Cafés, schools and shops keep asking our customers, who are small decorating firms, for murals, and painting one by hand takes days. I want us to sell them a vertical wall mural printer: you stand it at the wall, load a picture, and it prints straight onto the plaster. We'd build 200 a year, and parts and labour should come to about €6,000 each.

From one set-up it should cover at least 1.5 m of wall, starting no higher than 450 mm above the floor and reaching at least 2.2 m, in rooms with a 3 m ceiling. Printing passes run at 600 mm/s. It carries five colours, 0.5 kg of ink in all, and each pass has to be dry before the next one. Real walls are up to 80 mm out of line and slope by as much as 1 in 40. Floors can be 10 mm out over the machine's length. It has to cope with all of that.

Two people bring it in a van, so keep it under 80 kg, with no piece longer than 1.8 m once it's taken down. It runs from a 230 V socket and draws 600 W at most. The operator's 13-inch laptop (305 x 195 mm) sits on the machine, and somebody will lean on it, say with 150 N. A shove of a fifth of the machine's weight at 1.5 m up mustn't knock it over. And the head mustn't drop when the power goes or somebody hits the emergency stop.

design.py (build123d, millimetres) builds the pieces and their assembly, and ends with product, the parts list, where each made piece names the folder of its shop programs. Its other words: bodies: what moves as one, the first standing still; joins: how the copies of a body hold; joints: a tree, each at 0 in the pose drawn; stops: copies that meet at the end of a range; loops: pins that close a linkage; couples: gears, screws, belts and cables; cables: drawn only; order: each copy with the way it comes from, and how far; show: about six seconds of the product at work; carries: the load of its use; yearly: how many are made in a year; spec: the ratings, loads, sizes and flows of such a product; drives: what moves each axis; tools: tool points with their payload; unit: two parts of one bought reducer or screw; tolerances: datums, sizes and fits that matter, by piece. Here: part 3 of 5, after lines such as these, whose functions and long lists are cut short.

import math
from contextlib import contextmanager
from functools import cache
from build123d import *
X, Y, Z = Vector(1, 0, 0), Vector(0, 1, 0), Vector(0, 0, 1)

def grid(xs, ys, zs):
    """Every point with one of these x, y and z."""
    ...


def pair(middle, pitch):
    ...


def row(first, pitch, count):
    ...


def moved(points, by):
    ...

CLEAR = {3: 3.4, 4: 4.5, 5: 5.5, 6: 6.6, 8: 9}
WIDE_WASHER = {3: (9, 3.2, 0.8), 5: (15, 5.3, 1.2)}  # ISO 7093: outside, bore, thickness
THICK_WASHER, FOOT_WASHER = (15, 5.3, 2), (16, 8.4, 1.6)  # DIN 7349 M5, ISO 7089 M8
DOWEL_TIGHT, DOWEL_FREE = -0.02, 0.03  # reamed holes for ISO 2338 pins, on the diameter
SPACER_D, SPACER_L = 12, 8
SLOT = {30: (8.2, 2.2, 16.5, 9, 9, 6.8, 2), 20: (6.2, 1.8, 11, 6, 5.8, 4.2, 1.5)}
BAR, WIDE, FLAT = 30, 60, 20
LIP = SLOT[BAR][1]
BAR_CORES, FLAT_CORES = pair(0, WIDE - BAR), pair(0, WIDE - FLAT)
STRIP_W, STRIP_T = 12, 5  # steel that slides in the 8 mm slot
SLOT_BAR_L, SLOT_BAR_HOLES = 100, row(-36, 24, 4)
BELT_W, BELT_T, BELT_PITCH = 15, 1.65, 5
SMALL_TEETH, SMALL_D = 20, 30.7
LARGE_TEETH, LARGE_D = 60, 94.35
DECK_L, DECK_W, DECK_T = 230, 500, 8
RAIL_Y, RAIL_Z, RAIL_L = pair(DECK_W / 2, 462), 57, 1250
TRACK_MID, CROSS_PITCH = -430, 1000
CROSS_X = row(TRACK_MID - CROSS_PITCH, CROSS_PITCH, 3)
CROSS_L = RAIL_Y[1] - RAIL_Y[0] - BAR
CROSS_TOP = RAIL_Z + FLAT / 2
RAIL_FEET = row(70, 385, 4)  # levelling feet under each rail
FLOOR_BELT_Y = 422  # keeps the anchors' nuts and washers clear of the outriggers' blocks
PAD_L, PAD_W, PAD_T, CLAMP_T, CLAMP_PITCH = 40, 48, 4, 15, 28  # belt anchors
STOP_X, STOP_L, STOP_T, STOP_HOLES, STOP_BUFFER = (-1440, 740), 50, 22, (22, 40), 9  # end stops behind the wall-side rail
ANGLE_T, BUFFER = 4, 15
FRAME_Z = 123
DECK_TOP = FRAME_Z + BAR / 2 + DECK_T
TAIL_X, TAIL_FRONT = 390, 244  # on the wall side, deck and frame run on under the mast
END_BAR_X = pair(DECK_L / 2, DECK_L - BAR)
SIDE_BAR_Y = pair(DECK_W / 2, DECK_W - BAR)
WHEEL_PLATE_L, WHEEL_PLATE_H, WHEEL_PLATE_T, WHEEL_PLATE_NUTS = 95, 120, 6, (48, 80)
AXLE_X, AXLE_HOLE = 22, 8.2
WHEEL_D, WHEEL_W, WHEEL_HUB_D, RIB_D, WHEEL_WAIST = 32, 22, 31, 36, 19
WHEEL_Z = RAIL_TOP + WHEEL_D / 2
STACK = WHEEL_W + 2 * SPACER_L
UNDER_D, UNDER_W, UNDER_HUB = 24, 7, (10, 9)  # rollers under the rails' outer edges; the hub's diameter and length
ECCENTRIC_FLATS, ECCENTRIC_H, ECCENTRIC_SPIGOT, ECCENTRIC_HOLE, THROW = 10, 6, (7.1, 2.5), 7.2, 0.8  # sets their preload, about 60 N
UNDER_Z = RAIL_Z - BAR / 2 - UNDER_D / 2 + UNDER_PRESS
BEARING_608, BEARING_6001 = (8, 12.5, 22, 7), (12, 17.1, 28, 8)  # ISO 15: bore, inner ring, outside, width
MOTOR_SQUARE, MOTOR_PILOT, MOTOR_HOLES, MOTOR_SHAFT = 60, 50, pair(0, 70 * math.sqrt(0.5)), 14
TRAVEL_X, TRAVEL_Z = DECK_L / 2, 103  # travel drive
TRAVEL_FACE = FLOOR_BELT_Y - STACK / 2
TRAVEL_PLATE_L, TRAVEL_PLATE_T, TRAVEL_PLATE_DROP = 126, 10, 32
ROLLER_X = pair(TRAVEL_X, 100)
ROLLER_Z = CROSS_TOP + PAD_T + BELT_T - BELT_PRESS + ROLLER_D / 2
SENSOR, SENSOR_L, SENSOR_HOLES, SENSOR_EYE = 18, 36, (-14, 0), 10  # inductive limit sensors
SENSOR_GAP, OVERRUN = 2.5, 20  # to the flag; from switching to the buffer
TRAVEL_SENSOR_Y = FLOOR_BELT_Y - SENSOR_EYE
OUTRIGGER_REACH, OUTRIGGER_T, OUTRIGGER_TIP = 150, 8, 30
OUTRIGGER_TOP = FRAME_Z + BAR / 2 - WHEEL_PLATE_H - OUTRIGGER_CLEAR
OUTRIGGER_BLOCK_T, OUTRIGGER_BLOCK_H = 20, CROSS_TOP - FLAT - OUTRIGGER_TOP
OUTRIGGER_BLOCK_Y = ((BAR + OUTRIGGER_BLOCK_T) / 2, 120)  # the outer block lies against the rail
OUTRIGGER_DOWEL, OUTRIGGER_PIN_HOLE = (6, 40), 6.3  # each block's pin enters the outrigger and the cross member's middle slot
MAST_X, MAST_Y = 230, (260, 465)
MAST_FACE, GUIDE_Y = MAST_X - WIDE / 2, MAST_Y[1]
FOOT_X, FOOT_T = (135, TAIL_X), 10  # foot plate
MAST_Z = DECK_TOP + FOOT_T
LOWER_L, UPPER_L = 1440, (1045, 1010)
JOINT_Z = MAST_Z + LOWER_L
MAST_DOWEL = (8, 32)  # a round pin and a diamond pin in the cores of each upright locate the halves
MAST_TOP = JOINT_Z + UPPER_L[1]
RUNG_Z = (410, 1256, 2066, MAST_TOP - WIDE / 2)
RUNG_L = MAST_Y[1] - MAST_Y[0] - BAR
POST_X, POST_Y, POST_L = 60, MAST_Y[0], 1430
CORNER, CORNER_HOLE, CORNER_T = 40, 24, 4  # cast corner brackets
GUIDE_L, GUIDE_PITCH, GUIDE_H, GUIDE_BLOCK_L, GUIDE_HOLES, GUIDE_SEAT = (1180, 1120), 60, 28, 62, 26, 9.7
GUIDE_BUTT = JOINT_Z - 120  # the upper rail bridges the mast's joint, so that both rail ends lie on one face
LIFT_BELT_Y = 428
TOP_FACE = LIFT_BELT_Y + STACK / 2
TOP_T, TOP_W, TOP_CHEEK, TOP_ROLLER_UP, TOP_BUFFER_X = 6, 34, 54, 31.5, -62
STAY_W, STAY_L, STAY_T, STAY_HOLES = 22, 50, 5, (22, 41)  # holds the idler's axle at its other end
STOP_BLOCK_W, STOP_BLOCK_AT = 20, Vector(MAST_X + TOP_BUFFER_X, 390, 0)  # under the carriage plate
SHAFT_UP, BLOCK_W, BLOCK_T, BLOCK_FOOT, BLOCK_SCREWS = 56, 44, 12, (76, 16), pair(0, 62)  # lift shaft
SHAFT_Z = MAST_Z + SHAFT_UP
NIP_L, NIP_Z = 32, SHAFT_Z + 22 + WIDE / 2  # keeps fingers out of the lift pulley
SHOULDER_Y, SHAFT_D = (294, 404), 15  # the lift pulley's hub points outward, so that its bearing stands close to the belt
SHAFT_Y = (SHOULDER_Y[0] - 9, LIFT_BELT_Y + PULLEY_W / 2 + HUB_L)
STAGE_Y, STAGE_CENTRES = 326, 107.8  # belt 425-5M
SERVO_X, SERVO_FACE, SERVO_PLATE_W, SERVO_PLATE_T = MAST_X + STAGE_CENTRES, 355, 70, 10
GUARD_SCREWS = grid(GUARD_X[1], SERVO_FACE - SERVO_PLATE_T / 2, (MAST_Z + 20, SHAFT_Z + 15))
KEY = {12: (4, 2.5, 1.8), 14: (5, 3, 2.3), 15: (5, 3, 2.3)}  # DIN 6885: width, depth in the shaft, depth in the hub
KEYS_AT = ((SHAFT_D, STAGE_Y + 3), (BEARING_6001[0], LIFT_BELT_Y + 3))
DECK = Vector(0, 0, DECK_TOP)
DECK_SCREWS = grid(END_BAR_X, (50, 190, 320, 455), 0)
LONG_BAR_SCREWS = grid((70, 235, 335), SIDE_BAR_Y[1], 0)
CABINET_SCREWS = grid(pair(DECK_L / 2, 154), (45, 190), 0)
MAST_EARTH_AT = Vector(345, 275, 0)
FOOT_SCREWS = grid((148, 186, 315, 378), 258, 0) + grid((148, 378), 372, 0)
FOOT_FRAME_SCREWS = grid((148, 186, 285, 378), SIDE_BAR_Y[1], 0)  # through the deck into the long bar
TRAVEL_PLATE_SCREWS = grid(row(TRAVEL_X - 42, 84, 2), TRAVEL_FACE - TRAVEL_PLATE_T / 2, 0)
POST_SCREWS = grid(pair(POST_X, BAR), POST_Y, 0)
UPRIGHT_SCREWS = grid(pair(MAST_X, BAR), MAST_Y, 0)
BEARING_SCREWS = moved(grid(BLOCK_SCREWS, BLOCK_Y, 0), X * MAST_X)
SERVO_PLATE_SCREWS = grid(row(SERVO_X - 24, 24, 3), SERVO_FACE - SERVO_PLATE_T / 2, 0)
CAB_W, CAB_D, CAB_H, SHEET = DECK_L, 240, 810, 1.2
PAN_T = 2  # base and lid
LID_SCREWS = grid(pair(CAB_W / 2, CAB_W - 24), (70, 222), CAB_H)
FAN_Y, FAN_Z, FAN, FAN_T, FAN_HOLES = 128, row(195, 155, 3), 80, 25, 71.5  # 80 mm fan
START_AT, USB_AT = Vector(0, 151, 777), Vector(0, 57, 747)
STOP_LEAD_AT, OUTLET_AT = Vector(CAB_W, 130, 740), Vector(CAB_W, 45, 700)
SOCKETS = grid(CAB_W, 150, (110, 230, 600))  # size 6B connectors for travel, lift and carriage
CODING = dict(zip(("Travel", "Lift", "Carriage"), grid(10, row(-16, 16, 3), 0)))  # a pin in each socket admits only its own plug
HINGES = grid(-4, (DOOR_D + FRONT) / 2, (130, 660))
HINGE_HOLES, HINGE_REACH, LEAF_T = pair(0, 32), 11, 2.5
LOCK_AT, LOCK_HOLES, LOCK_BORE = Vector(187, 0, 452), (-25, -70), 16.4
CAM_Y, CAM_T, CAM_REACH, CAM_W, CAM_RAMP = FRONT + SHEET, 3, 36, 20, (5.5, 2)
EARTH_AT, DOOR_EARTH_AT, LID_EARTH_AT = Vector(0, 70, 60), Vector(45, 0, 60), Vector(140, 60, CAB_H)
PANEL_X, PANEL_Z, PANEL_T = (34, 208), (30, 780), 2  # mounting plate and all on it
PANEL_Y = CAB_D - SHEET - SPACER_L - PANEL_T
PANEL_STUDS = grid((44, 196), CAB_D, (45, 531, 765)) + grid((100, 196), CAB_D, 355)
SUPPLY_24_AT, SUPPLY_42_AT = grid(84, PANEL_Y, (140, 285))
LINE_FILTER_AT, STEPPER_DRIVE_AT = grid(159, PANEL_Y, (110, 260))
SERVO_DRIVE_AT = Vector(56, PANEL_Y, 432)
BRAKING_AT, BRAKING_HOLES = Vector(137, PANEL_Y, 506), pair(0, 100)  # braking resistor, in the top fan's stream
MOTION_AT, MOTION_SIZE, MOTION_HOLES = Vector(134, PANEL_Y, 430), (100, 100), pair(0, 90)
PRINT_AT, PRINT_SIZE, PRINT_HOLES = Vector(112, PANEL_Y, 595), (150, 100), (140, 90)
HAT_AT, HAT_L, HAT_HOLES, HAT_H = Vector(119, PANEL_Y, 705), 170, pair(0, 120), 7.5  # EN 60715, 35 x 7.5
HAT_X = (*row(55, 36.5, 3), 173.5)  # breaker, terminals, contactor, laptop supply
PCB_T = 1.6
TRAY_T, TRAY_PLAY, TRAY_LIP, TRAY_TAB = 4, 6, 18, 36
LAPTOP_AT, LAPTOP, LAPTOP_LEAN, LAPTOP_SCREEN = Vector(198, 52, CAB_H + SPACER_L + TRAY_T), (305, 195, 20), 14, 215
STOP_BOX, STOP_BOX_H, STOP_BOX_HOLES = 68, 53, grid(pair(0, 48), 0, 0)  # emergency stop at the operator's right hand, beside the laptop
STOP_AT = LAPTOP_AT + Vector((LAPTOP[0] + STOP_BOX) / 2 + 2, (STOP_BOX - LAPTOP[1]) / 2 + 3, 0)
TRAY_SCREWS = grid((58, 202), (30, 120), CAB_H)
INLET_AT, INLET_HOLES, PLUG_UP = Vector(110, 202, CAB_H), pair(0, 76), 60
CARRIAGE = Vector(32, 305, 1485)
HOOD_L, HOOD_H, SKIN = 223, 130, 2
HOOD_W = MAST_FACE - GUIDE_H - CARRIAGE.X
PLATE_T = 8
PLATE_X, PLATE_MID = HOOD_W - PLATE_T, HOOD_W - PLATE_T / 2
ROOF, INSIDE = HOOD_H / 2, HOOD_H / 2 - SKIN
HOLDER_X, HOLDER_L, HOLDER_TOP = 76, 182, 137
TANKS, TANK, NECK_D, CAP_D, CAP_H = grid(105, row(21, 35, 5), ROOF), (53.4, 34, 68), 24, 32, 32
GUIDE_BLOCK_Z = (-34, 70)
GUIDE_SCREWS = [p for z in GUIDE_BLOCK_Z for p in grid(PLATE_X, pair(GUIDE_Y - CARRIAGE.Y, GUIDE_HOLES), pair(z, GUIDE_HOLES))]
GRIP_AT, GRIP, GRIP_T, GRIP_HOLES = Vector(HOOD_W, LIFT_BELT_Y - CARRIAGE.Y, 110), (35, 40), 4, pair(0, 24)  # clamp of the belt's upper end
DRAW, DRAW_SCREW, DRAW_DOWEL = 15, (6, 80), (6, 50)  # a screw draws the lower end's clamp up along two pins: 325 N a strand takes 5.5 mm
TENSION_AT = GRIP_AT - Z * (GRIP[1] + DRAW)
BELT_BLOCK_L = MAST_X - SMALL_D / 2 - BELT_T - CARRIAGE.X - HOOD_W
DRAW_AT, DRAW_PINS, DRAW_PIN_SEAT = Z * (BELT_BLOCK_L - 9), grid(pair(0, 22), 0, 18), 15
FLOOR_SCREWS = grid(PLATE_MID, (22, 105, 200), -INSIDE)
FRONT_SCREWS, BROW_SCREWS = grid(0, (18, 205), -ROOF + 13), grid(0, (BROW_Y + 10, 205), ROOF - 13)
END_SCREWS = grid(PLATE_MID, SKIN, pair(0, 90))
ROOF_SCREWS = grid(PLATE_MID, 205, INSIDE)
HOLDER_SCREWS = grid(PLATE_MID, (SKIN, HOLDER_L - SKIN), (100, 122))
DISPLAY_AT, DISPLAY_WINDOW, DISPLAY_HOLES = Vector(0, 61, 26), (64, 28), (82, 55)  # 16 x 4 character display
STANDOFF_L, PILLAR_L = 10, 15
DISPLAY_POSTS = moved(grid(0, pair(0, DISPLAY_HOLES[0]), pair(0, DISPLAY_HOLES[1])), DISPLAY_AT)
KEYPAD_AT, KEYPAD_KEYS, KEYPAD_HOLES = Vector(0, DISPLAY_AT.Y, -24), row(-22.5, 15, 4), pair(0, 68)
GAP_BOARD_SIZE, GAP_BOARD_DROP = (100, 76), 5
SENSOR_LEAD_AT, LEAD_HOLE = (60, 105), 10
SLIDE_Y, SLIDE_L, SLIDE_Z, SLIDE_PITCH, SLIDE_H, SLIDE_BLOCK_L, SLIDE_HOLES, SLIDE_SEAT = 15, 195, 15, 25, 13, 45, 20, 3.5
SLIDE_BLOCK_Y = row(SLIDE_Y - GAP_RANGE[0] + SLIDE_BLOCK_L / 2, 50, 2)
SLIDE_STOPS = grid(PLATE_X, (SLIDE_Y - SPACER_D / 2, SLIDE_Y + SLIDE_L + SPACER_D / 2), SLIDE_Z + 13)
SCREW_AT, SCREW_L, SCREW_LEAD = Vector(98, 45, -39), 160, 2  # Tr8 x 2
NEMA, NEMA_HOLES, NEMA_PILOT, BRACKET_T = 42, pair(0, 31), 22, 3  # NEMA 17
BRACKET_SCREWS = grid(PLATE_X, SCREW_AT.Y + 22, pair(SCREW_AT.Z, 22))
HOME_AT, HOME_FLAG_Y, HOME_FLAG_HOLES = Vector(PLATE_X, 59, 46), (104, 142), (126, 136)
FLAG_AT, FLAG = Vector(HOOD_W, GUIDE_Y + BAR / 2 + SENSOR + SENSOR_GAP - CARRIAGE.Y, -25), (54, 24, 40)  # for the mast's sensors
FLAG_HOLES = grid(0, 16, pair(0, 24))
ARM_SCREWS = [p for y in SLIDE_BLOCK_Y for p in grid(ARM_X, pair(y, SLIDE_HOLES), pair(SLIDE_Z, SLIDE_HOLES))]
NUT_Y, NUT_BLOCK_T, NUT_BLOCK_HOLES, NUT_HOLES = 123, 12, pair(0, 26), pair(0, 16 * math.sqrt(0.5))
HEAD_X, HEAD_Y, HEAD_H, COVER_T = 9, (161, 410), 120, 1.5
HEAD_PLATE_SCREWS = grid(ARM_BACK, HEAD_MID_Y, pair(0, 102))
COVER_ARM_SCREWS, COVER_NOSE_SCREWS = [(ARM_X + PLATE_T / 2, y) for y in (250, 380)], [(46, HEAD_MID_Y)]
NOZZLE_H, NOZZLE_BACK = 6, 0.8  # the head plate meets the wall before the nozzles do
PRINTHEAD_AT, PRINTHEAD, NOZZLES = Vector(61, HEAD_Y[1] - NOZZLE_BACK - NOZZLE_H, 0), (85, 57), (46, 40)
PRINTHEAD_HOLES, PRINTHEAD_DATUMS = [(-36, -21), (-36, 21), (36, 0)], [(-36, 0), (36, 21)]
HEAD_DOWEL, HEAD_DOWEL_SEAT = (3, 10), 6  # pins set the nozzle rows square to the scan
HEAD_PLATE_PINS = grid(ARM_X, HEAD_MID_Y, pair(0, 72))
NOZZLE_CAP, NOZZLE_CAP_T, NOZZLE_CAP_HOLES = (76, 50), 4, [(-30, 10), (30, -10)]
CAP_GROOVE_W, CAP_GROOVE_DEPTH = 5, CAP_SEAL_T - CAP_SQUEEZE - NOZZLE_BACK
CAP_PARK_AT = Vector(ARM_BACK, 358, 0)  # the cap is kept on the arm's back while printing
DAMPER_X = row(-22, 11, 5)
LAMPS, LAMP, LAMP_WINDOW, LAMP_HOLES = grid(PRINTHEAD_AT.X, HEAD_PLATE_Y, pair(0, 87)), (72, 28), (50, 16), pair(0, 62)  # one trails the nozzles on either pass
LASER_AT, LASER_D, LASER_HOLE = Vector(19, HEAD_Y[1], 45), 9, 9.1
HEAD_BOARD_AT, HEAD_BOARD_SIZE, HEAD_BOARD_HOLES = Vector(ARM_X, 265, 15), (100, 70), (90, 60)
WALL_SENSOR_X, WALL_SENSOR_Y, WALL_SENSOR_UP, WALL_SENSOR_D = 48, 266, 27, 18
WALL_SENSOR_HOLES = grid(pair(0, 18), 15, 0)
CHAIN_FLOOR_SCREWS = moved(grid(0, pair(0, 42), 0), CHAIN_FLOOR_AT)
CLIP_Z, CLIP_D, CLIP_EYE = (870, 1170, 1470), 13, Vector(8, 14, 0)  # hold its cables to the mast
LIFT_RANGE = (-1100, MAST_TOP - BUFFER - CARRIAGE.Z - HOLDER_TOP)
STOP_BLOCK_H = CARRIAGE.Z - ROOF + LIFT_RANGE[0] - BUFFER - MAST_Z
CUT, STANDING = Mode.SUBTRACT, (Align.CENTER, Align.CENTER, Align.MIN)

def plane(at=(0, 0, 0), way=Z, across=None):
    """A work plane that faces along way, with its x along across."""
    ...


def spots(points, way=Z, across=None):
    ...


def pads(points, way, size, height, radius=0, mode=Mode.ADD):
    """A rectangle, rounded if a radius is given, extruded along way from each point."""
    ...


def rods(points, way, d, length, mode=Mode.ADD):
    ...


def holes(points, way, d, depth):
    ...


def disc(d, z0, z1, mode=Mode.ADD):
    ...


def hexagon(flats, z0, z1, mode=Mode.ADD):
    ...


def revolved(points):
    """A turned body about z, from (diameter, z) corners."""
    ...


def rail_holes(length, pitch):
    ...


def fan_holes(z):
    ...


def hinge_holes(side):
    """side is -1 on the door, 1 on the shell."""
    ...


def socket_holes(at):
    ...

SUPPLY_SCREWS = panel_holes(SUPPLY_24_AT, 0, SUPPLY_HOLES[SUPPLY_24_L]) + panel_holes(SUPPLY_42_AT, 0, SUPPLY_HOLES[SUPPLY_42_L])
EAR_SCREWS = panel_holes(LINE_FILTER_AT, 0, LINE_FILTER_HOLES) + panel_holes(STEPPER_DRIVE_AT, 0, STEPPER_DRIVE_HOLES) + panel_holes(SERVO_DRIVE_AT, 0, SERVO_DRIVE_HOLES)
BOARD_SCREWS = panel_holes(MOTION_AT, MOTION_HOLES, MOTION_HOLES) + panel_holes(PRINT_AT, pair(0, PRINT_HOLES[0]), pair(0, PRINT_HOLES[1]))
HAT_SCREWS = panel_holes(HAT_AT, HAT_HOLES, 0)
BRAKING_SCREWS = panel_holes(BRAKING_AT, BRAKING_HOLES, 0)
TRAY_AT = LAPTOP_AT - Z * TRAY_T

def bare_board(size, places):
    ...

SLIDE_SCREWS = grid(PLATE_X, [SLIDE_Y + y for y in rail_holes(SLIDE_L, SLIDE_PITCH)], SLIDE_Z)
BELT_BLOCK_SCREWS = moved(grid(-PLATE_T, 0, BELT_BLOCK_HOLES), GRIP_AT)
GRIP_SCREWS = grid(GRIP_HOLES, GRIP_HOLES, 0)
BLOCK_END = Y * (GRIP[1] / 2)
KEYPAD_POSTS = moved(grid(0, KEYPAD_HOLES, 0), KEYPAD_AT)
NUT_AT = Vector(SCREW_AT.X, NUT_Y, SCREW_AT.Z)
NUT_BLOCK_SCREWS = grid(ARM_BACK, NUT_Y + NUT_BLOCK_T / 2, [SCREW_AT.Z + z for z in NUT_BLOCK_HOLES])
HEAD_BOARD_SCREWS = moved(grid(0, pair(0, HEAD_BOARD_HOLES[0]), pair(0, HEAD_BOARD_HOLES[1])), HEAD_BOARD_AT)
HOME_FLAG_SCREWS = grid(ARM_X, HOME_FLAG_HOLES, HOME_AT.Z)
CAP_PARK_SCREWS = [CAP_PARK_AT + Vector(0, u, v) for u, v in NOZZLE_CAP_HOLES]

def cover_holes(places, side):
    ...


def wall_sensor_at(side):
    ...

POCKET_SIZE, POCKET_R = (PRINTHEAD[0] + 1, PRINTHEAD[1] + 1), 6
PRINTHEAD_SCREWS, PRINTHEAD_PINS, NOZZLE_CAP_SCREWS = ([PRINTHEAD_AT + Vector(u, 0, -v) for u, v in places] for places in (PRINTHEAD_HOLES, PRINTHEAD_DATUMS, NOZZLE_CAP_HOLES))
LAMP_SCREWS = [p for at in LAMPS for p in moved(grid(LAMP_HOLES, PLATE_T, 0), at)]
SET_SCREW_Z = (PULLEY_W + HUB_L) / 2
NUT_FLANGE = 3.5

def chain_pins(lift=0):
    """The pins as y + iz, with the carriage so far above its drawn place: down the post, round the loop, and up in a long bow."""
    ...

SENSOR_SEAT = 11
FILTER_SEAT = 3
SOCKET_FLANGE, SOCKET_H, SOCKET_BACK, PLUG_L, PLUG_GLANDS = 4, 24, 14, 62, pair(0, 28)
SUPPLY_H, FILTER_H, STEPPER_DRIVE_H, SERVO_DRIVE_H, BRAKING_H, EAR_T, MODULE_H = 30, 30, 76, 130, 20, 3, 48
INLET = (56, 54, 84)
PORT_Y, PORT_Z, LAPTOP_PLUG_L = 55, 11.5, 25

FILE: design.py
@cache
def make_laptop():
    # Drawn with its USB and supply plugs in their ports
    wide, deep, high = LAPTOP
    screen = Plane(Location((0, deep / 2 - 3, high - 3), (90 - LAPTOP_LEAN, 0, 0)))
    with BuildPart() as piece:
        pads([Z * 3], Z, (wide, deep), high - 3, 8)
        rods(grid(pair(0, wide - 24), pair(0, deep - 24), 0), Z, 8, 3)
        pads(grid(-wide / 2, PORT_Y, PORT_Z), -X, (16, 8), LAPTOP_PLUG_L, 2)
        rods(grid(wide / 2, PORT_Y, PORT_Z), X, 9, LAPTOP_PLUG_L)
        pads(grid(0, 25, high), -Z, (wide - 30, 98), 1.5, 3, CUT)
        pads(grid(row(-123.5, 19, 14), row(-13, 19, 5), high - 1.5), Z, (16, 16), 1.5)
        pads(grid(0, -60, high), -Z, (90, 54), 0.6, 3, CUT)
        with BuildSketch(screen):
            RectangleRounded(wide, LAPTOP_SCREEN + 3, 6, align=(Align.CENTER, Align.MIN))
        extrude(amount=-6)
        with BuildSketch(screen), Locations((0, 22)):
            Rectangle(wide - 20, LAPTOP_SCREEN - 30, align=(Align.CENTER, Align.MIN))
        extrude(amount=-0.8, mode=CUT)
    return piece.part


# ---------------------------------------------------------------- print unit


@cache
def make_display():
    """The board's front lies on z = 0; the glass looks toward -z."""
    with BuildPart() as piece:
        add(bare_board((87, 60), grid(pair(0, DISPLAY_HOLES[0]), pair(0, DISPLAY_HOLES[1]), 0)))
        pads([Z * 0], -Z, (76, 42), STANDOFF_L - SKIN - 0.3)
        pads([Z * 0], -Z, [v - 1 for v in DISPLAY_WINDOW], STANDOFF_L - 0.5, 1)
        pads(grid(0, -18, PCB_T), Z, (40, 18), 6)
    return piece.part


@cache
def make_keypad():
    with BuildPart() as piece:
        add(bare_board((76, 14), grid(KEYPAD_HOLES, 0, 0)))
        pads(grid(KEYPAD_KEYS, 0, 0), -Z, (12, 12), 4)
        rods(grid(KEYPAD_KEYS, 0, 0), -Z, 7, STANDOFF_L + 2)
        pads([Z * PCB_T], Z, (15, 6), 6)
    return piece.part


SPOUT_L, NECK_TOP = 10, 100
CAP_Z = NECK_TOP + 8 - CAP_H


@cache
def make_ink_tank():
    wide, long, high = TANK
    with BuildPart() as piece:
        pads([Z * 0], Z, (wide, long), high, 4)
        disc(NECK_D + 6, high, HOLDER_TOP - SKIN - ROOF - 0.4)
        disc(NECK_D, high, NECK_TOP)
        revolved([(0, -SPOUT_L), (2.8, -SPOUT_L), (3.9, 3 - SPOUT_L), (3.2, 3 - SPOUT_L), (3.2, 0), (0, 0)])  # barb for 4 x 3 tube
        pads([Z * 1.2], Z, (wide - 2.4, long - 2.4), high - 2.4, 3, CUT)
        disc(NECK_D - 4, high - 2, NECK_TOP, CUT)
        disc(2, -SPOUT_L, 2, CUT)
    return piece.part


@cache
def make_tank_cap():
    with BuildPart() as piece:
        disc(CAP_D, 0, CAP_H)
        chamfer(piece.edges().sort_by(Axis.Z)[-1], 1.5)
        with PolarLocations(CAP_D / 2 + 0.4, 16):
            Cylinder(1.2, CAP_H - 4, align=STANDING, mode=CUT)
        disc(NECK_D, 0, NECK_TOP - CAP_Z, CUT)
        disc(1.5, 0, CAP_H, CUT)  # vent
    return piece.part


PRINTHEAD_FLANGE, PRINTHEAD_BACK, DAMPER_L, LAMP_L, LASER_L = 4, 30, 46, 70, 30


@cache
def make_printhead():
    """z = 0 lies in the head plate's pocket; the nozzles look toward +z."""
    with BuildPart() as piece:
        pads([Z * 0], -Z, PRINTHEAD, PRINTHEAD_FLANGE, POCKET_R)
        pads([Z * 0], Z, NOZZLES, NOZZLE_H, 2)
        pads([Z * 0], -Z, (60, 46), PRINTHEAD_BACK, 3)
        rods(grid(DAMPER_X, 0, -PRINTHEAD_BACK), -Z, 4, 7)
        holes([(x, y, 0) for x, y in PRINTHEAD_HOLES], -Z, CLEAR[3], PRINTHEAD_FLANGE)
        holes([(x, y, 0) for x, y in PRINTHEAD_DATUMS], -Z, HEAD_DOWEL[0] + DOWEL_FREE, PRINTHEAD_FLANGE)
    return piece.part


@cache
def make_damper():
    with BuildPart() as piece:
        pads([Z * 0], Z, (30, 8), DAMPER_L - 8, 2)
        disc(7, 0, DAMPER_L)
        disc(4, 0, 8, CUT)
        holes(grid(0, 4, 22), -Y, 22, 0.8)  # membrane
    return piece.part


@cache
def make_uv_lamp():
    with BuildPart() as piece:
        pads([Z * 0], -Z, LAMP, LAMP_L, 2)
        pads([Z * 0], Z, LAMP_WINDOW, PLATE_T - 1, 2)
        pads(grid(-LAMP[0] / 2, row(-9, 6, 4), -38), X, (3, 44), LAMP[0], mode=CUT)  # air channels, in line with the cover's vents
        holes(grid(LAMP_HOLES, 0, 0), -Z, 3, 10)
    return piece.part


@cache
def make_suction_port():
    with BuildPart() as piece:
        revolved([(0, -NOZZLE_CAP_T), (5, -NOZZLE_CAP_T), (5, 3), (6.5, 3), (6.5, 7), (10, 7), (10, 16), (0, 16)])
        hexagon(8, 0, 3)
        disc(2.5, -NOZZLE_CAP_T, 10, CUT)
    return piece.part


@cache
def make_laser():
    with BuildPart() as piece:
        disc(LASER_D, -LASER_L, 0)
        disc(4, -1, 0, CUT)
    return piece.part


WALL_SENSOR_ENDS = (-72, 10)


@cache
def make_wall_sensor():
    tail, tip = WALL_SENSOR_ENDS
    with BuildPart() as piece:
        revolved([(0, tail), (8, tail), (10, tail + 12), (16, tail + 14), (16, tail + 24), (WALL_SENSOR_D, tail + 24), (WALL_SENSOR_D, tip), (14, tip), (14, tip - 1), (0, tip - 1)])
    return piece.part


# ---------------------------------------------------------------- every copy's place, in the order of assembly

PLACES, BODIES, JOINS, STEPS, STANDARD = {}, {"track": []}, [], [[]], {}
WORK = {"body": "track", "origin": Vector()}
HERE = [Location()]
SCREWS = {"Cap": "ISO4762", "Button": "ISO7380", "Sunk": "ISO10642", "Set": "ISO4026"}


def xyz(v):
    return [round(c, 3) + 0 for c in Vector(v)]


def work_on(body, origin=(0, 0, 0)):
    WORK.update(body=body, origin=Vector(origin))


def copies(piece, places, body=None):
    known = PLACES.setdefault(piece, [])
    names = [f"{piece}-{len(known) + k + 1}" for k in range(len(places))]
    known += [Pos(WORK["origin"]) * at for at in places]
    BODIES.setdefault(body or WORK["body"], []).extend(names)
    return names


def step(names, way=None, travel=40, **words):
    STEPS[-1].append({"put": names, **({"from": xyz(way), "travel": travel} if way is not None else {}), **words})
    return names


def put(piece, places, way=None, travel=40, body=None, join=None, **words):
    """join: (copy, kind) for each of the new copies."""
    names = step(copies(piece, places, body), way, travel, **words)
    JOINS.extend([name, *join] for name in names if join)
    return names


def fit(piece, points, way, travel=40, across=None, **words):
    """Pieces whose own z points the way they come from."""
    return put(piece, spots(points, way, across), way, travel, **words)


def screws(kind, d, length, points, way, body=None):
    """On drives, guides and carriage they go in with medium thread lock."""
    piece = f"{kind} screw M{d}x{length}"
    STANDARD[piece] = {"bought": f"{SCREWS[kind]} M{d}x{length}", "finish": "blackened steel" if kind in ("Cap", "Set") else "zinc steel"}
    return fit(piece, points, way, length + 4, body=body)


def washered(kind, d, length, points, way):
    fit(f"Wide washer M{d}", points, way, 10)
    screws(kind, d, length, moved(points, way * WIDE_WASHER[d][2]), way)


def dowels(size, points, way, seat, part):
    """Pressed into the part, as deep as seat."""
    piece = "Dowel {}x{}".format(*size)
    STANDARD[piece] = {"bought": "ISO2338 {}x{}".format(*size)}
    fit(piece, moved(points, way * -seat), way, size[1], join=(part, "press"))


@contextmanager
def aside(name, way=None, travel=60, **words):
    """Built on the bench, then put in as one."""
    STEPS.append([])
    yield
    steps = STEPS.pop()
    STEPS[-1].append({"group": name, "steps": steps})
    step(["@" + name], way, travel, **words)


def slot_nuts(d, points, way, along, travel, series=BAR):
    """Slid in from the profile's end; the points lie on its face."""
    return put(f"Slot nut {series} M{d}", spots(moved(points, way * -SLOT[series][1]), way, along), along, travel)


def clinch_nuts(d, points, way, sheet):
    return fit(f"Clinch nut M{d}", points, way, 6, join=(sheet, "press"))


def bearing(name, at, axis, way, bodies, travel=30):
    return step([copies(f"Bearing {name} {ring} ring", spots([at], axis), body)[0] for ring, body in zip(("inner", "outer"), bodies)], way, travel)


def pulley(piece, at, hub, way, body, travel=40):
    """Keyway up, with its set screw."""
    across = Z.cross(hub)
    name = put(piece, spots([at], hub, across), way, travel, body)[0]
    screws("Set", 4, 6, [at + hub * SET_SCREW_Z + across * (PULLEYS[piece][2] / 2 + 6)], across, body)
    return name


PULLEYS = {"Motor pulley": (SMALL_TEETH, SMALL_D, MOTOR_SHAFT), "Lift pulley": (SMALL_TEETH, SMALL_D, BEARING_6001[0]), "Large pulley": (LARGE_TEETH, LARGE_D, SHAFT_D)}
ROLLING = {}


def axle(piece, body, face, way, wall, length):
    """A wheel or roller on two 608 bearings, clamped to a plate's face by an M8 screw."""
    middle, width = face + way * (STACK / 2), BEARING_608[3]
    screws("Button", 8, length, [face - way * wall], -way)
    fit("Axle spacer", [face], way, length)
    with aside(body, way, length):
        wheel = put(piece, spots([middle], way), body=body)[0]
        JOINS.append([bearing("608", middle - way * (WHEEL_W / 2), way, -way, (None, body))[1], wheel, "press"])
        fit("Axle spacer", [middle - way * (SPACER_L / 2)], way)
        JOINS.append([bearing("608", middle + way * (WHEEL_W / 2 - width), way, way, (None, body))[1], wheel, "press"])
    fit("Axle spacer", [middle + way * (WHEEL_W / 2)], way, 25)
    fit("Lock nut", [face + way * STACK], way, 15)
    ROLLING[body] = (wheel, middle)


OUTRIGGERS = [(at, inward) for y, inward in zip(RAIL_Y, (Y, -Y)) for at in grid(CROSS_X, y, OUTRIGGER_TOP)]
OUTRIGGER_BLOCKS = [at + inward * reach for at, inward in OUTRIGGERS for reach in OUTRIGGER_BLOCK_Y]


def outriggers():
    """Each hangs on two blocks, screwed to nuts in the cross member's outer slots."""
    for k, at in enumerate(OUTRIGGER_BLOCKS):
        with aside(f"outrigger block {k + 1}", -Z):
            pinned = put("Outrigger block", spots([at]))[0]
            dowels(OUTRIGGER_DOWEL, [at + Z * OUTRIGGER_BLOCK_H], Z, (OUTRIGGER_BLOCK_H + OUTRIGGER_DOWEL[1]) / 2, pinned)
    put("Outrigger", [spots([at], Z, inward.cross(Z))[0] for at, inward in OUTRIGGERS], -Z)
    screws("Button", 5, 45, [at + hole for at in OUTRIGGER_BLOCKS for hole in grid(FLAT_CORES, 0, -OUTRIGGER_T)], -Z)
    tips = [at - inward * OUTRIGGER_REACH for at, inward in OUTRIGGERS]
    put("Levelling glide", [Pos(p.X, p.Y) for p in tips], -Z)
    fit("Thin nut M8", tips, Z)


def lay_track():
    work_on("track")
    with aside("track"):
        put("Cross member", spots(grid(CROSS_X, RAIL_Y[0] + BAR / 2, RAIL_Z), Y))
        for reach in OUTRIGGER_BLOCK_Y[::-1]:
            for at, inward in OUTRIGGERS:
                slot_nuts(5, moved(grid(FLAT_CORES, 0, OUTRIGGER_BLOCK_H), at + inward * reach), -Z, -inward, CROSS_L, FLAT)
        for y, inward in zip(RAIL_Y, (Y, -Y)):
            for along in (X, -X):
                put("Track rail", spots(grid(TRACK_MID, y, RAIL_Z), along, inward.cross(along)), -inward)
            floors = [Vector(x + core, y, RAIL_Z) - inward * (BAR / 2 - SLOT[BAR][3]) for x in CROSS_X for core in FLAT_CORES]
            screws("Cap", 5, 35, floors, -inward)
        under = RAIL_Z - BAR / 2
        put("Slot bar", spots(grid(TRACK_MID - SLOT_BAR_L / 2, RAIL_Y, under + LIP), -Z), X, RAIL_L + SLOT_BAR_L)
        screws("Set", 5, 8, grid([TRACK_MID + x for x in SLOT_BAR_HOLES], RAIL_Y, under + SLOT[BAR][3] - 8), -Z)
        for out in (-X, X):
            for reach in RAIL_FEET:
                slot_nuts(8, grid(TRACK_MID + out.X * reach, RAIL_Y, under), -Z, out, RAIL_L)
        feet = grid([TRACK_MID + side * x for side in (-1, 1) for x in RAIL_FEET], RAIL_Y, under)
        fit("Washer M8", feet, -Z)
        fit("Thin nut M8", moved(feet, Z * -FOOT_WASHER[2]), -Z)
        put("Levelling foot", [Pos(p.X, p.Y) for p in feet], -Z)
        outriggers()


def close_track():
    for stop, out in zip(STOP_X, (-X, X)):
        face = Vector(stop, RAIL_Y[1] + BAR / 2, RAIL_Z)
        places = [face + out * x for x in STOP_HOLES]
        slot_nuts(5, places, Y, out, RAIL_L - CROSS_PITCH)
        fit("End stop", [face], Y, across=out)
        screws("Cap", 5, 30, moved(places, Y * STOP_T), Y)
        fit("Buffer", [face + Y * STOP_BUFFER], -out)
        anchor = Vector(TRACK_MID, FLOOR_BELT_Y, RAIL_Z) + out * CROSS_PITCH
        fit("Belt pad", [anchor + Z * (FLAT / 2)], Z, across=out)
        screws("Cap", 4, 20, [anchor + out * (WIDE / 2 - SLOT[FLAT][3] + 20)], out)


TRAVEL_PULLEY_AT = Vector(TRAVEL_X, FLOOR_BELT_Y, TRAVEL_Z)
TRAVEL_MOTOR_AT = Vector(TRAVEL_X, TRAVEL_FACE - TRAVEL_PLATE_T, TRAVEL_Z)
TRAVEL_SENSORS = grid(END_BAR_X, TRAVEL_SENSOR_Y, FRAME_Z - BAR / 2)
CORNERS = [(Vector(x, y, 0), along, inward) for y, end, inward in ((0, DECK_L, Y), (DECK_W, TAIL_X, -Y)) for x, along in ((0, X), (end, -X))]


def sensor_holes(points, along=Y):
    return [p + along * reach for p in points for reach in SENSOR_HOLES]


def limit_sensors(points, way, along=Y):
    fit("Limit sensor", points, way, across=along)
    screws("Cap", 3, 16, moved(sensor_holes(points, along), way * SENSOR_SEAT), way)


def under_roller(body, face, along, inward):
    """The eccentric is turned until the tyre presses under the rail, and then locked by the nut."""
    seat, outside = face + inward * THICK_WASHER[2], face - inward * WHEEL_PLATE_T
    middle = seat + inward * (UNDER_HUB[1] / 2)
    fit("Eccentric", [outside + along * THROW], -inward, across=-along)
    fit("Thick washer M5", [face], inward, 45)
    roller, _ = step(copies("Under roller", spots([middle], inward), body) + copies("Under roller hub", spots([middle], inward)), inward, 45)
    screws("Button", 5, 30, [seat + inward * UNDER_HUB[1]], inward)
    fit("Lock nut M5", [outside - inward * ECCENTRIC_H], -inward, 15)
    ROLLING[body] = (roller, middle)


def build_trolley():
    work_on("trolley")
    with aside("trolley", X, TRACK_MID + RAIL_L + 10):  # rolled onto the rails' ends
        put("Deck", [Pos(DECK)])
        with aside("frame", -Z):
            step([copies(piece, spots(grid(BAR, y, FRAME_Z), X))[0] for piece, y in zip(("Side bar", "Long bar"), SIDE_BAR_Y)])
            for corner, along, inward in CORNERS:
                slot_nuts(5, [corner + along * x + Z * FRAME_Z for x in WHEEL_PLATE_NUTS], -inward, -along, 100)
            slot_nuts(8, grid(TAIL_X - BAR / 2, DECK_W, FRAME_Z), Y, X, BAR)
            for at in sorted(LONG_BAR_SCREWS + FOOT_FRAME_SCREWS, key=lambda p: p.X):
                slot_nuts(5 if at in LONG_BAR_SCREWS else 6, [at + DECK - Z * DECK_T], Z, X, TAIL_X)
            for piece, x in zip(("End bar", "Middle bar"), END_BAR_X):
                put(piece, spots(grid(x, 0, FRAME_Z), Y), Z)
            slot_nuts(5, moved(DECK_SCREWS, DECK - Z * DECK_T), Z, -Y, DECK_W)
            slot_nuts(3, sensor_holes(TRAVEL_SENSORS), -Z, -Y, DECK_W)
            for corner, along, inward in CORNERS:
                outside = corner + Z * FRAME_Z - inward * WHEEL_PLATE_T
                put("Wheel plate", spots([outside + inward * (WHEEL_PLATE_T / 2)], along.cross(Z), along), -inward)
                screws("Button", 8, 14 if corner.X == TAIL_X else 25, [outside + along * (BAR / 2)], -inward)
                screws("Button", 5, 14, [outside + along * x for x in WHEEL_PLATE_NUTS], -inward)
            for k, (corner, along, inward) in enumerate(CORNERS):
                axle("Wheel" if corner.Y else "Plain wheel", f"wheel {k + 1}", corner + along * AXLE_X + Z * WHEEL_Z, inward, WHEEL_PLATE_T, 55)
                under_roller(f"under roller {k + 1}", corner + along * AXLE_X + Z * UNDER_Z, along, inward)
            limit_sensors(TRAVEL_SENSORS, -Z)
        screws("Sunk", 5, 16, moved(DECK_SCREWS + LONG_BAR_SCREWS, DECK), Z)
        with aside("travel drive", -Z, 80):
            put("Travel motor plate", spots([TRAVEL_MOTOR_AT], -Y))
            motor = spots([TRAVEL_MOTOR_AT], Y, -X)
            step(copies("Travel motor", motor) + copies("Travel motor shaft", motor, "travel pulley"), -Y)
            screws("Cap", 5, 20, moved(grid(MOTOR_HOLES, TRAVEL_PLATE_T, MOTOR_HOLES), TRAVEL_MOTOR_AT), Y)
            pulley("Motor pulley", TRAVEL_PULLEY_AT, -Y, Y, "travel pulley")
            for k, face in enumerate(grid(ROLLER_X, TRAVEL_FACE, ROLLER_Z)):
                axle("Belt roller", f"floor roller {k + 1}", face, Y, TRAVEL_PLATE_T, 60)
        screws("Sunk", 5, 20, moved(TRAVEL_PLATE_SCREWS, DECK), Z)
        fit("Chain post", grid(POST_X, POST_Y, DECK_TOP), Z)
        screws("Cap", 8, 25, moved(POST_SCREWS, DECK - Z * DECK_T), -Z)
        corner_brackets(grid(POST_X + WIDE / 2, POST_Y, DECK_TOP), POST_L)
    work_on("track")
    close_track()
    step(copies("Floor belt", spots(grid(TRACK_MID, FLOOR_BELT_Y, CROSS_TOP + PAD_T))) + copies("Floor belt bight", spots([TRAVEL_PULLEY_AT], -Y), "trolley"), in_place="threaded")
    clamped = CROSS_TOP + PAD_T + BELT_T
    for at, out in zip(grid(CROSS_X[::2], FLOOR_BELT_Y, clamped), (-X, X)):
        fit("Belt clamp", [at], Z, across=out)
    bolts = grid(CROSS_X[::2], pair(FLOOR_BELT_Y, CLAMP_PITCH), 0)
    screws("Sunk", 5, 50, moved(bolts, Z * (clamped + CLAMP_T)), Z)
    fit("Thick washer M5", moved(bolts, Z * (CROSS_TOP - FLAT)), -Z, 12)
    fit("Lock nut M5", moved(bolts, Z * (CROSS_TOP - FLAT - THICK_WASHER[2])), -Z, 12)


def corner_brackets(points, length):
    slot_nuts(5, moved(points, Z * CORNER_HOLE), X, Z, length)
    put("Corner bracket", spots(points), X)
    screws("Cap", 5, 12, moved(points, Vector(CORNER_T, 0, CORNER_HOLE)), X)
    screws("Cap", 5, 12, moved(points, Vector(CORNER_HOLE, 0, CORNER_T)), Z)


LIFT_SENSORS = grid(MAST_X - BAR / 2, GUIDE_Y + BAR / 2,
                    [CARRIAGE.Z + FLAG_AT.Z + end + side * (FLAG[2] / 2 - OVERRUN) - SENSOR_EYE for end, side in zip(LIFT_RANGE, (-1, 1))])
SERVO_AT = Vector(SERVO_X, SERVO_FACE, SHAFT_Z)
IDLER_AT = Vector(MAST_X, LIFT_BELT_Y, MAST_TOP + TOP_ROLLER_UP)
STAY_AT = Vector(MAST_X, TOP_FACE - STACK, MAST_TOP)
STAY_SCREWS = [STAY_AT - Y * y for y in STAY_HOLES]
OUTER_FACES = [(MAST_Y[0] - BAR / 2, -Y), (MAST_Y[1] + BAR / 2, Y)]


def rung_screws(heights, face, out):
    washered("Button", 5, 45, grid(MAST_X, face, [z + core for z in heights for core in FLAT_CORES]), out)


def ladder(uprights, foot, rungs, sensor, end, rung_nuts=()):
    put("Rung", spots(grid(MAST_X, MAST_Y[0] + BAR / 2, rungs), Y, Z))
    if rung_nuts:
        slot_nuts(5, rung_nuts, Z, Y, RUNG_L, FLAT)
    for piece, y, (face, out) in zip(uprights, MAST_Y, OUTER_FACES):
        put(piece, spots(grid(MAST_X, y, foot)), out)
        rung_screws(rungs, face, out)
    slot_nuts(3, sensor_holes([sensor], Z), Y, end, 250)
    limit_sensors([sensor], Y, Z)


def guide(half, foot, length):
    put(f"{half} nut strip", spots(grid(MAST_FACE + LIP, GUIDE_Y, foot), -X, Z), Z, length + 20)
    fit(f"{half} guide rail", grid(MAST_FACE, GUIDE_Y, foot), -X, across=Z)
    screws("Cap", 4, 16, grid(MAST_FACE - GUIDE_SEAT, GUIDE_Y, [foot + z for z in rail_holes(length, GUIDE_PITCH)]), -X)


def build_mast():
    work_on("trolley")
    with aside("lower mast", Z):
        put("Foot plate", [Pos(DECK)])
        with aside("lift shaft", Z):
            put("Lift shaft", spots(grid(MAST_X, SHAFT_Y[0], SHAFT_Z), Y, -X), body="lift shaft")
            (large, large_y), (small, small_y) = KEYS_AT
            fit("Key 5", grid(MAST_X, large_y, SHAFT_Z + large / 2 - KEY[large][1]), Z, across=Y, body="lift shaft")
            pulley("Large pulley", Vector(MAST_X, STAGE_Y, SHAFT_Z), Y, -Y, "lift shaft", 70)
            for y, out in zip(SHOULDER_Y, (-Y, Y)):
                shoulder = Vector(MAST_X, y, SHAFT_Z)
                JOINS.append([bearing("6001", shoulder, out, out, ("lift shaft", None), 50)[0], "Lift shaft-1", "press"])
                put("Bearing block", spots([shoulder], -out, out.cross(Z)), out, 50)
            fit("Key 4", grid(MAST_X, small_y, SHAFT_Z + small / 2 - KEY[small][1]), Z, across=Y, body="lift shaft")
            pulley("Lift pulley", Vector(MAST_X, LIFT_BELT_Y, SHAFT_Z), Y, Y, "lift shaft")
            put("Motor belt", spots(grid(MAST_X, STAGE_Y, SHAFT_Z), -Y), in_place="wound")  # endless: slipped over the shaft's end, then over the motor's pulley
        screws("Cap", 5, 25, moved(BEARING_SCREWS, Z * (MAST_Z + BLOCK_FOOT[1])), Z)
        fit("Stop block", [STOP_BLOCK_AT + Z * MAST_Z], Z)
        screws("Sunk", 8, 30, [STOP_BLOCK_AT + DECK], -Z)
        fit("Buffer", [STOP_BLOCK_AT + Z * (MAST_Z + STOP_BLOCK_H)], Z)
        with aside("lower ladder", Z, 120):
            ladder(["Lower upright"] * 2, MAST_Z, RUNG_Z[:2], LIFT_SENSORS[0], -Z)
            put("Nip bar", spots(grid(MAST_X, GUIDE_Y - BAR / 2, NIP_Z), -Y, Z), -Y)
            rung_screws([NIP_Z], *OUTER_FACES[1])
            guide("Lower", GUIDE_BUTT - GUIDE_L[0], GUIDE_L[0])
            for k, y in enumerate(MAST_Y):
                (near, far), seat, lower = grid(pair(MAST_X, BAR), y, JOINT_Z), MAST_DOWEL[1] / 2, f"Lower upright-{k + 1}"
                dowels(MAST_DOWEL, [near], Z, seat, lower)  # on the guide's side
                fit("Diamond pin", [far - Z * seat], Z, MAST_DOWEL[1], join=(lower, "press"))  # its lands lie across the line of the two pins
        screws("Sunk", 8, 30, moved(UPRIGHT_SCREWS, DECK), -Z)
        corner_brackets(grid(MAST_X + WIDE / 2, MAST_Y, MAST_Z), LOWER_L)
        clips = grid(MAST_X + WIDE / 2, MAST_Y[0], CLIP_Z)
        slot_nuts(5, clips, X, Z, LOWER_L)
        put("Cable clip", spots(clips), X)
        screws("Button", 5, 10, moved(clips, X * 3), X)
        fit("Ring terminal", [MAST_EARTH_AT + Z * MAST_Z], Z, across=-Y)
        screws("Button", 5, 10, [MAST_EARTH_AT + Z * (MAST_Z + 1)], Z)
        with aside("lift motor", Y, 60):
            put("Lift motor plate", spots([SERVO_AT], Y, -X))
            motor = spots([SERVO_AT], -Y)
            step(copies("Lift motor", motor) + copies("Lift motor rotor", motor, "lift rotor"), Y)
            screws("Cap", 5, 16, moved(grid(MOTOR_HOLES, 8, MOTOR_HOLES), SERVO_AT), Y)
            pulley("Motor pulley", Vector(SERVO_X, STAGE_Y, SHAFT_Z), Y, -Y, "lift rotor")
        fit("Motor clamp", [SERVO_PLATE_SCREWS[1] + DECK], -Z)
        screws("Cap", 5, 25, moved(SERVO_PLATE_SCREWS, DECK - Z * STRIP_T), -Z)
        with aside("guard", path=[[0, 0, 108], [150, 0, 0]]):
            guard = put("Belt guard", HERE)[0]
            put("Guard back", HERE, Y, join=(guard, "weld"))
        screws("Button", 3, 8, moved(GUARD_SCREWS, X * COVER_T), X)
    screws("Cap", 6, 20, moved(FOOT_SCREWS, DECK + Z * FOOT_T), Z)
    screws("Cap", 6, 25, moved(FOOT_FRAME_SCREWS, DECK + Z * FOOT_T), Z)
    for face, out in OUTER_FACES:
        put("Slot bar", spots(moved(grid(pair(MAST_X, BAR), face, JOINT_Z - SLOT_BAR_L / 2), out * -LIP), out, Z), Z, SLOT_BAR_L)
    with aside("upper mast", Z, SLOT_BAR_L):
        ladder(["Upper room upright", "Upper wall upright"], JOINT_Z, RUNG_Z[2:], LIFT_SENSORS[1], Z, STAY_SCREWS)
    for face, out in OUTER_FACES:
        joint = Vector(MAST_X, face, JOINT_Z)
        fit("Splice plate", [joint], out)
        screws("Cap", 5, 12, moved(grid(BAR_CORES, 0, SLOT_BAR_HOLES), joint + out * ANGLE_T), out)
    guide("Upper", GUIDE_BUTT, GUIDE_L[1])  # its end is clamped flush with the lower rail's while the screws are tightened
    put("Guide block", spots(grid(MAST_FACE, GUIDE_Y, [CARRIAGE.Z + z for z in GUIDE_BLOCK_Z]), -X, Z), Z, GUIDE_L[1] + 100, "carriage")
    top = Vector(MAST_X, GUIDE_Y, MAST_TOP)
    fit("Top bracket", [top], Z)
    screws("Cap", 8, 25, moved(grid(BAR_CORES, 0, TOP_T), top), Z)
    fit("Buffer", [top + X * TOP_BUFFER_X], -Z)
    fit("Idler stay", [STAY_AT], Z)
    screws("Button", 5, 10, moved(STAY_SCREWS, Z * STAY_T), Z)
    idler, _ = step(copies("Idler pulley", spots([IDLER_AT], Y), "top roller") + copies("Idler hub", spots([IDLER_AT], Y)), Z)
    ROLLING["top roller"] = (idler, IDLER_AT)
    put("Axle spacer", [spots([IDLER_AT + out * (WHEEL_W / 2)], out)[0] for out in (Y, -Y)], Z)
    screws("Button", 8, 60, [IDLER_AT + Y * (STACK / 2 + TOP_T)], Y)
    fit("Lock nut", [IDLER_AT - Y * (STACK / 2 + STAY_T)], -Y, 15)
    put("Lift belt", spots(grid(MAST_X, LIFT_BELT_Y, SHAFT_Z), -Y), in_place="threaded")


def earth_stud(at, inward, sheet, lug=Z, wall=SHEET):
    put("Stud", spots([at], inward), -inward, 25, join=(sheet, "press"))
    fit("Ring terminal", [at + inward * wall], inward, 22, lug)
    fit("Nut M5", [at + inward * (wall + 1)], inward, 22)


def through_wall(piece, nut, at, out):
    fit(piece, [at], out)
    fit(nut, [at - out * SHEET], -out)


def board_on_spacers(piece, at, way, places):
    fit("Board spacer", places, way)
    fit(piece, [at + way * SPACER_L], way)
    screws("Button", 3, 14, moved(places, way * (SPACER_L + PCB_T)), way)

def build_cabinet():
    work_on("trolley", DECK)
    with aside("cabinet", -Y, CAB_D + 10):
        shell = put("Cabinet shell", HERE)[0]
        clinch_nuts(4, moved(LID_SCREWS[:2], Z * -(PAN_T + SHEET)), -Z, shell)
        clinch_nuts(3, moved(hinge_holes(1), X * SHEET), X, shell)
        put("Stud", spots(PANEL_STUDS, -Y), Y, 25, join=(shell, "press"))
        with aside("right wall", X):
            side = put("Cabinet side", HERE, join=(shell, "weld"))[0]  # spot welds
            clinch_nuts(4, moved(LID_SCREWS[2:], Z * -(PAN_T + SHEET)), -Z, side)
            socket_screws = [p for at in SOCKETS for p in socket_holes(at)]
            clinch_nuts(4, moved(socket_screws, X * -SHEET), -X, side)
        JOINS.append([put("Cabinet base", HERE, -Z, join=(shell, "weld"))[0], side, "weld"])
        earth_stud(EARTH_AT, X, shell)
    screws("Button", 6, 10, moved(CABINET_SCREWS, Z * PAN_T), Z)
    fit("Fan", grid(SHEET, FAN_Y, FAN_Z), X)
    fit("Fan filter", grid(0, FAN_Y, FAN_Z), -X)
    fan_screws = [p for z in FAN_Z for p in fan_holes(z)]
    screws("Cap", 4, 35, moved(fan_screws, X * -FILTER_SEAT), -X)
    fit("Lock nut M4", moved(fan_screws, X * (SHEET + FAN_T)), X)
    fit("Spacer", moved(PANEL_STUDS, Y * -SHEET), -Y)
    with aside("electrics", -Y, CAB_D):
        panel = put("Mounting plate", HERE)[0]
        clinch_nuts(4, moved(EAR_SCREWS + BRAKING_SCREWS + HAT_SCREWS, Y * PANEL_T), Y, panel)
        clinch_nuts(3, moved(BOARD_SCREWS, Y * PANEL_T), Y, panel)
        fit("Supply 24 V", [SUPPLY_24_AT], -Y)
        fit("Supply 42 V", [SUPPLY_42_AT], -Y)
        screws("Cap", 3, 5, moved(SUPPLY_SCREWS, Y * PANEL_T), Y)
        for piece, at in (("Line filter", LINE_FILTER_AT), ("Stepper drive", STEPPER_DRIVE_AT), ("Servo drive", SERVO_DRIVE_AT), ("Hat rail", HAT_AT)):
            fit(piece, [at], -Y)
        fit("Braking resistor", [BRAKING_AT], -Y, across=Z)
        screws("Button", 4, 8, moved(EAR_SCREWS + BRAKING_SCREWS, Y * -EAR_T) + moved(HAT_SCREWS, -Y), -Y)
        for piece, x in zip(("Breaker", "Terminals", "Contactor", "Laptop supply"), HAT_X):
            put(piece, spots(grid(x, PANEL_Y, HAT_AT.Z), -Y), X, HAT_L + 30, join=("Hat rail-1", "clamp"))
        board_on_spacers("Motion board", MOTION_AT, -Y, BOARD_SCREWS[:4])
        board_on_spacers("Print board", PRINT_AT, -Y, BOARD_SCREWS[4:])
    fit("Washer M5", moved(PANEL_STUDS, Y * (PANEL_Y - CAB_D)), -Y)
    fit("Nut M5", moved(PANEL_STUDS, Y * (PANEL_Y - CAB_D - 1)), -Y)
    through_wall("Start button", "Button nut", START_AT, -X)
    through_wall("Gland", "Gland nut", STOP_LEAD_AT, X)
    through_wall("Gland", "Gland nut", USB_AT, -X)
    through_wall("Gland", "Gland nut", OUTLET_AT, X)
    sockets = [fit(f"{use} socket", [at], X)[0] for use, at in zip(CODING, SOCKETS)]
    screws("Button", 4, 8, moved(socket_screws, X * SOCKET_FLANGE), X)
    for use, at, socket in zip(CODING, SOCKETS, sockets):
        fit(f"{use} plug", [at + X * SOCKET_H], X, join=(socket, "snap"))
    work_on("door", DECK)
    with aside("door", path=[[-20, 0, 0], [0, -60, 0]]):
        door = put("Door", HERE)[0]
        clinch_nuts(3, moved(hinge_holes(-1), X * SHEET), X, door)
        earth_stud(DOOR_EARTH_AT, Y, door)
        put("Door seal", HERE, Y, join=(door, "glue"))
        lock = spots([LOCK_AT], Y)
        step(copies("Lock housing", lock) + copies("Lock handle", lock, "latch"), -Y)
        screws("Button", 4, 6, moved(grid(0, SHEET, LOCK_HOLES), LOCK_AT), Y)
        fit("Lock cam", [LOCK_AT + Y * CAM_Y], Y, body="latch")
        screws("Button", 5, 10, [LOCK_AT + Y * (CAM_Y + CAM_T)], Y, "latch")
    step(copies("Hinge frame leaf", spots(HINGES), "trolley") + copies("Hinge door leaf", spots(HINGES)), -X)
    screws("Button", 3, 6, moved(hinge_holes(-1), X * -LEAF_T), -X)
    work_on("trolley", DECK)
    screws("Button", 3, 6, moved(hinge_holes(1), X * -LEAF_T), -X)
    inlet_screws = moved(grid(INLET_HOLES, 0, 0), INLET_AT)
    with aside("lid", Z, 30):
        lid = put("Cabinet lid", [Pos(Z * CAB_H)])[0]
        clinch_nuts(5, moved(TRAY_SCREWS, Z * -PAN_T), -Z, lid)
        clinch_nuts(4, moved(inlet_screws, Z * -PAN_T), -Z, lid)
        earth_stud(LID_EARTH_AT, -Z, lid, Y, PAN_T)
        fit("Mains inlet", [INLET_AT], Z)
        screws("Button", 4, 8, moved(inlet_screws, Z * EAR_T), Z)
    screws("Button", 4, 8, LID_SCREWS, Z)
    fit("Spacer", TRAY_SCREWS, Z)
    fit("Laptop tray", [TRAY_AT], Z)
    screws("Button", 5, 16, moved(TRAY_SCREWS, Z * (SPACER_L + TRAY_T)), Z)
    step(copies("Stop box", spots([STOP_AT])) + copies("Stop button", spots([STOP_AT + Z * STOP_BOX_H])), Z)
    screws("Button", 4, 10, moved(STOP_BOX_HOLES, STOP_AT - Z * TRAY_T), -Z)


def build_head():
    work_on("head", CARRIAGE)
    with aside("head", Y, 110):
        put("Head arm", HERE)
        put("Nut block", [Pos(NUT_AT)], -X)
        with aside("print unit", -X):
            plate = put("Head plate", HERE)[0]
            dowels(HEAD_DOWEL, HEAD_PLATE_PINS, X, HEAD_DOWEL_SEAT, plate)
            dowels(HEAD_DOWEL, PRINTHEAD_PINS, -Y, HEAD_DOWEL_SEAT, plate)
            head = put("Printhead", spots([PRINTHEAD_AT], Y), -Y)[0]
            screws("Cap", 3, 8, moved(PRINTHEAD_SCREWS, Y * -PRINTHEAD_FLANGE), -Y)
            fit("Damper", moved(grid(DAMPER_X, -PRINTHEAD_BACK, 0), PRINTHEAD_AT), -Y, across=Z, join=(head, "press"))  # pushed by hand into their own rubber seals
            put("UV lamp", spots(LAMPS, Y), -Y)
            screws("Sunk", 3, 16, LAMP_SCREWS, Y)
            put("Laser", spots([LASER_AT], Y), Y, join=(plate, "glue"))
        screws("Sunk", 4, 16, NUT_BLOCK_SCREWS, X)
        screws("Cap", 4, 16, HEAD_PLATE_SCREWS, X)
        put("Home flag", HERE, -X)
        screws("Button", 3, 8, moved(HOME_FLAG_SCREWS, X * -SKIN), -X)
        board_on_spacers("Head board", HEAD_BOARD_AT, -X, HEAD_BOARD_SCREWS)
        with aside("nozzle cap", X):
            cap = put("Nozzle cap", spots([CAP_PARK_AT], X))[0]
            fit("Cap seal", [CAP_PARK_AT + X * CAP_GROOVE_DEPTH], -X, join=(cap, "glue"))
            fit("Suction port", [CAP_PARK_AT + X * NOZZLE_CAP_T], X)
        screws("Cap", 3, 10, moved(CAP_PARK_SCREWS, X * NOZZLE_CAP_T), X)
    washered("Cap", 3, 12, ARM_SCREWS, -X)
    screws("Cap", 3, 12, moved(grid(NUT_HOLES, -NUT_FLANGE, NUT_HOLES), NUT_AT), -Y)
    with aside("head cover", -X, 120):
        cover = put("Head cover", HERE)[0]
        for side in (1, -1):
            at, up = wall_sensor_at(side), Z * side
            eye = at + up * WALL_SENSOR_UP
            clinch_nuts(3, moved(WALL_SENSOR_HOLES, at - up * COVER_T), -up, cover)
            fit("Sensor bracket", [at], up, across=X * side)
            screws("Button", 3, 6, moved(WALL_SENSOR_HOLES, at + up * SKIN), up)
            fit("Sensor nut", [eye], -Y)
            put("Wall sensor", spots([eye], Y), -Y)
            fit("Sensor nut", [eye + Y * SKIN], Y)
    for side in (1, -1):
        screws("Button", 3, 8, moved(cover_holes(COVER_ARM_SCREWS + COVER_NOSE_SCREWS, side), Z * side * COVER_T), Z * side)


GAP_BOARD_AT = DISPLAY_AT + Vector(STANDOFF_L + PCB_T + PILLAR_L, 0, -GAP_BOARD_DROP)


def build_carriage():
    work_on("carriage", CARRIAGE)
    with aside("carriage", -X):
        put("Carriage plate", HERE)
        upper, lower = plane(GRIP_AT, X), plane(TENSION_AT, X)
        fixed = fit("Belt block", [GRIP_AT], X)[0]
        screws("Sunk", 5, 20, BELT_BLOCK_SCREWS, -X)
        dowels(DRAW_DOWEL, [upper.from_local_coords(p - BLOCK_END) for p in DRAW_PINS], -Z, DRAW_PIN_SEAT, fixed)
        put("Tension block", [lower.location], -Z)
        screws("Cap", *DRAW_SCREW, [upper.from_local_coords(DRAW_AT + BLOCK_END)], Z)
        fit("Slide rail", grid(PLATE_X, SLIDE_Y, SLIDE_Z), -X)
        screws("Cap", 3, 10, moved(SLIDE_SCREWS, X * -SLIDE_SEAT), -X)
        put("Slide block", spots(grid(PLATE_X, SLIDE_BLOCK_Y, SLIDE_Z), -X), Y, SLIDE_L, "head")
        fit("Spacer", SLIDE_STOPS, -X)
        screws("Button", 5, 14, moved(SLIDE_STOPS, X * -SPACER_L), -X)
        limit_sensors([HOME_AT], -X)
        put("Gap motor bracket", [Pos(SCREW_AT)], -X)
        screws("Button", 4, 10, moved(BRACKET_SCREWS, X * -BRACKET_T), -X)
        motor = spots([SCREW_AT], Y)
        step(copies("Gap motor", motor) + copies("Gap screw", motor, "gap screw") + copies("Gap nut", spots([NUT_AT], Y), "head"), -Y, SCREW_L + 60)
        washered("Cap", 3, 8, moved(grid(NEMA_HOLES, BRACKET_T, NEMA_HOLES), SCREW_AT), Y)
    screws("Sunk", 4, 12, GUIDE_SCREWS, -X)
    for at in (GRIP_AT, TENSION_AT):
        grip = plane(at + X * (BELT_BLOCK_L + BELT_T), X)
        put("Belt grip", [grip.location], -Y, 60)
        screws("Sunk", 3, 12, [grip.from_local_coords(p + Z * GRIP_T) for p in GRIP_SCREWS], X)
    put("Lift flag", [Pos(FLAG_AT)], Y)
    screws("Button", 3, 8, moved(FLAG_HOLES, FLAG_AT + X * SKIN), X)
    build_head()
    work_on("carriage", CARRIAGE)
    with aside("floor", -X, HOOD_W + 10):
        floor = put("Carriage floor", HERE)[0]
        clinch_nuts(3, moved(FRONT_SCREWS, X * 2 * SKIN), X, floor)
        clinch_nuts(4, moved(CHAIN_FLOOR_SCREWS, Z * SKIN - CARRIAGE), Z, floor)
        fit("Grommet", grid(*SENSOR_LEAD_AT, -ROOF), Z, 10, join=(floor, "snap"))
    screws("Button", 3, 8, moved(FLOOR_SCREWS, Z * -SKIN), -Z)
    with aside("hood", -X, HOOD_W + 10):
        hood = put("Carriage hood", HERE)[0]
        clinch_nuts(3, moved(BROW_SCREWS, X * 2 * SKIN), X, hood)
        fit("Grommet", grid(*SENSOR_LEAD_AT, INSIDE), Z, 10, join=(hood, "snap"))
    screws("Button", 3, 8, moved(END_SCREWS, Y * -SKIN), -Y)
    screws("Button", 3, 8, moved(ROOF_SCREWS, Z * SKIN), Z)
    with aside("front", -X):
        front = put("Carriage front", HERE)[0]
        put("Standoff", spots(DISPLAY_POSTS + KEYPAD_POSTS, X), -X, 15, join=(front, "press"))
        fit("Keypad", [KEYPAD_AT + X * STANDOFF_L], X)
        screws("Button", 3, 6, moved(KEYPAD_POSTS, X * (STANDOFF_L + PCB_T)), X)
        fit("Display", [DISPLAY_AT + X * STANDOFF_L], X)
        fit("Pillar", moved(DISPLAY_POSTS, X * (STANDOFF_L + PCB_T)), X)
        fit("Gap board", [GAP_BOARD_AT], X)
        screws("Button", 3, 6, moved(DISPLAY_POSTS, X * (GAP_BOARD_AT.X + PCB_T)), X)
    screws("Button", 3, 6, FRONT_SCREWS + BROW_SCREWS, -X)
    fit("Ink tank", TANKS, Z, 90)
    put("Tank holder", HERE, Z, 110)
    screws("Button", 3, 8, moved(HOLDER_SCREWS[:2], Y * -SKIN), -Y)
    screws("Button", 3, 8, moved(HOLDER_SCREWS[2:], Y * SKIN), Y)
    fit("Tank cap", moved(TANKS, Z * CAP_Z), Z)


MAINS_PLUG_AT = DECK + INLET_AT + Vector(-INLET[0] / 2, 0, PLUG_UP)
CHAIN_PINS = [Vector(POST_X, p.real, p.imag) for p in chain_pins()]
LINKS = [(f"link {k + 1}", a, (b - a).normalized()) for k, (a, b) in enumerate(zip(CHAIN_PINS, CHAIN_PINS[1:]))]
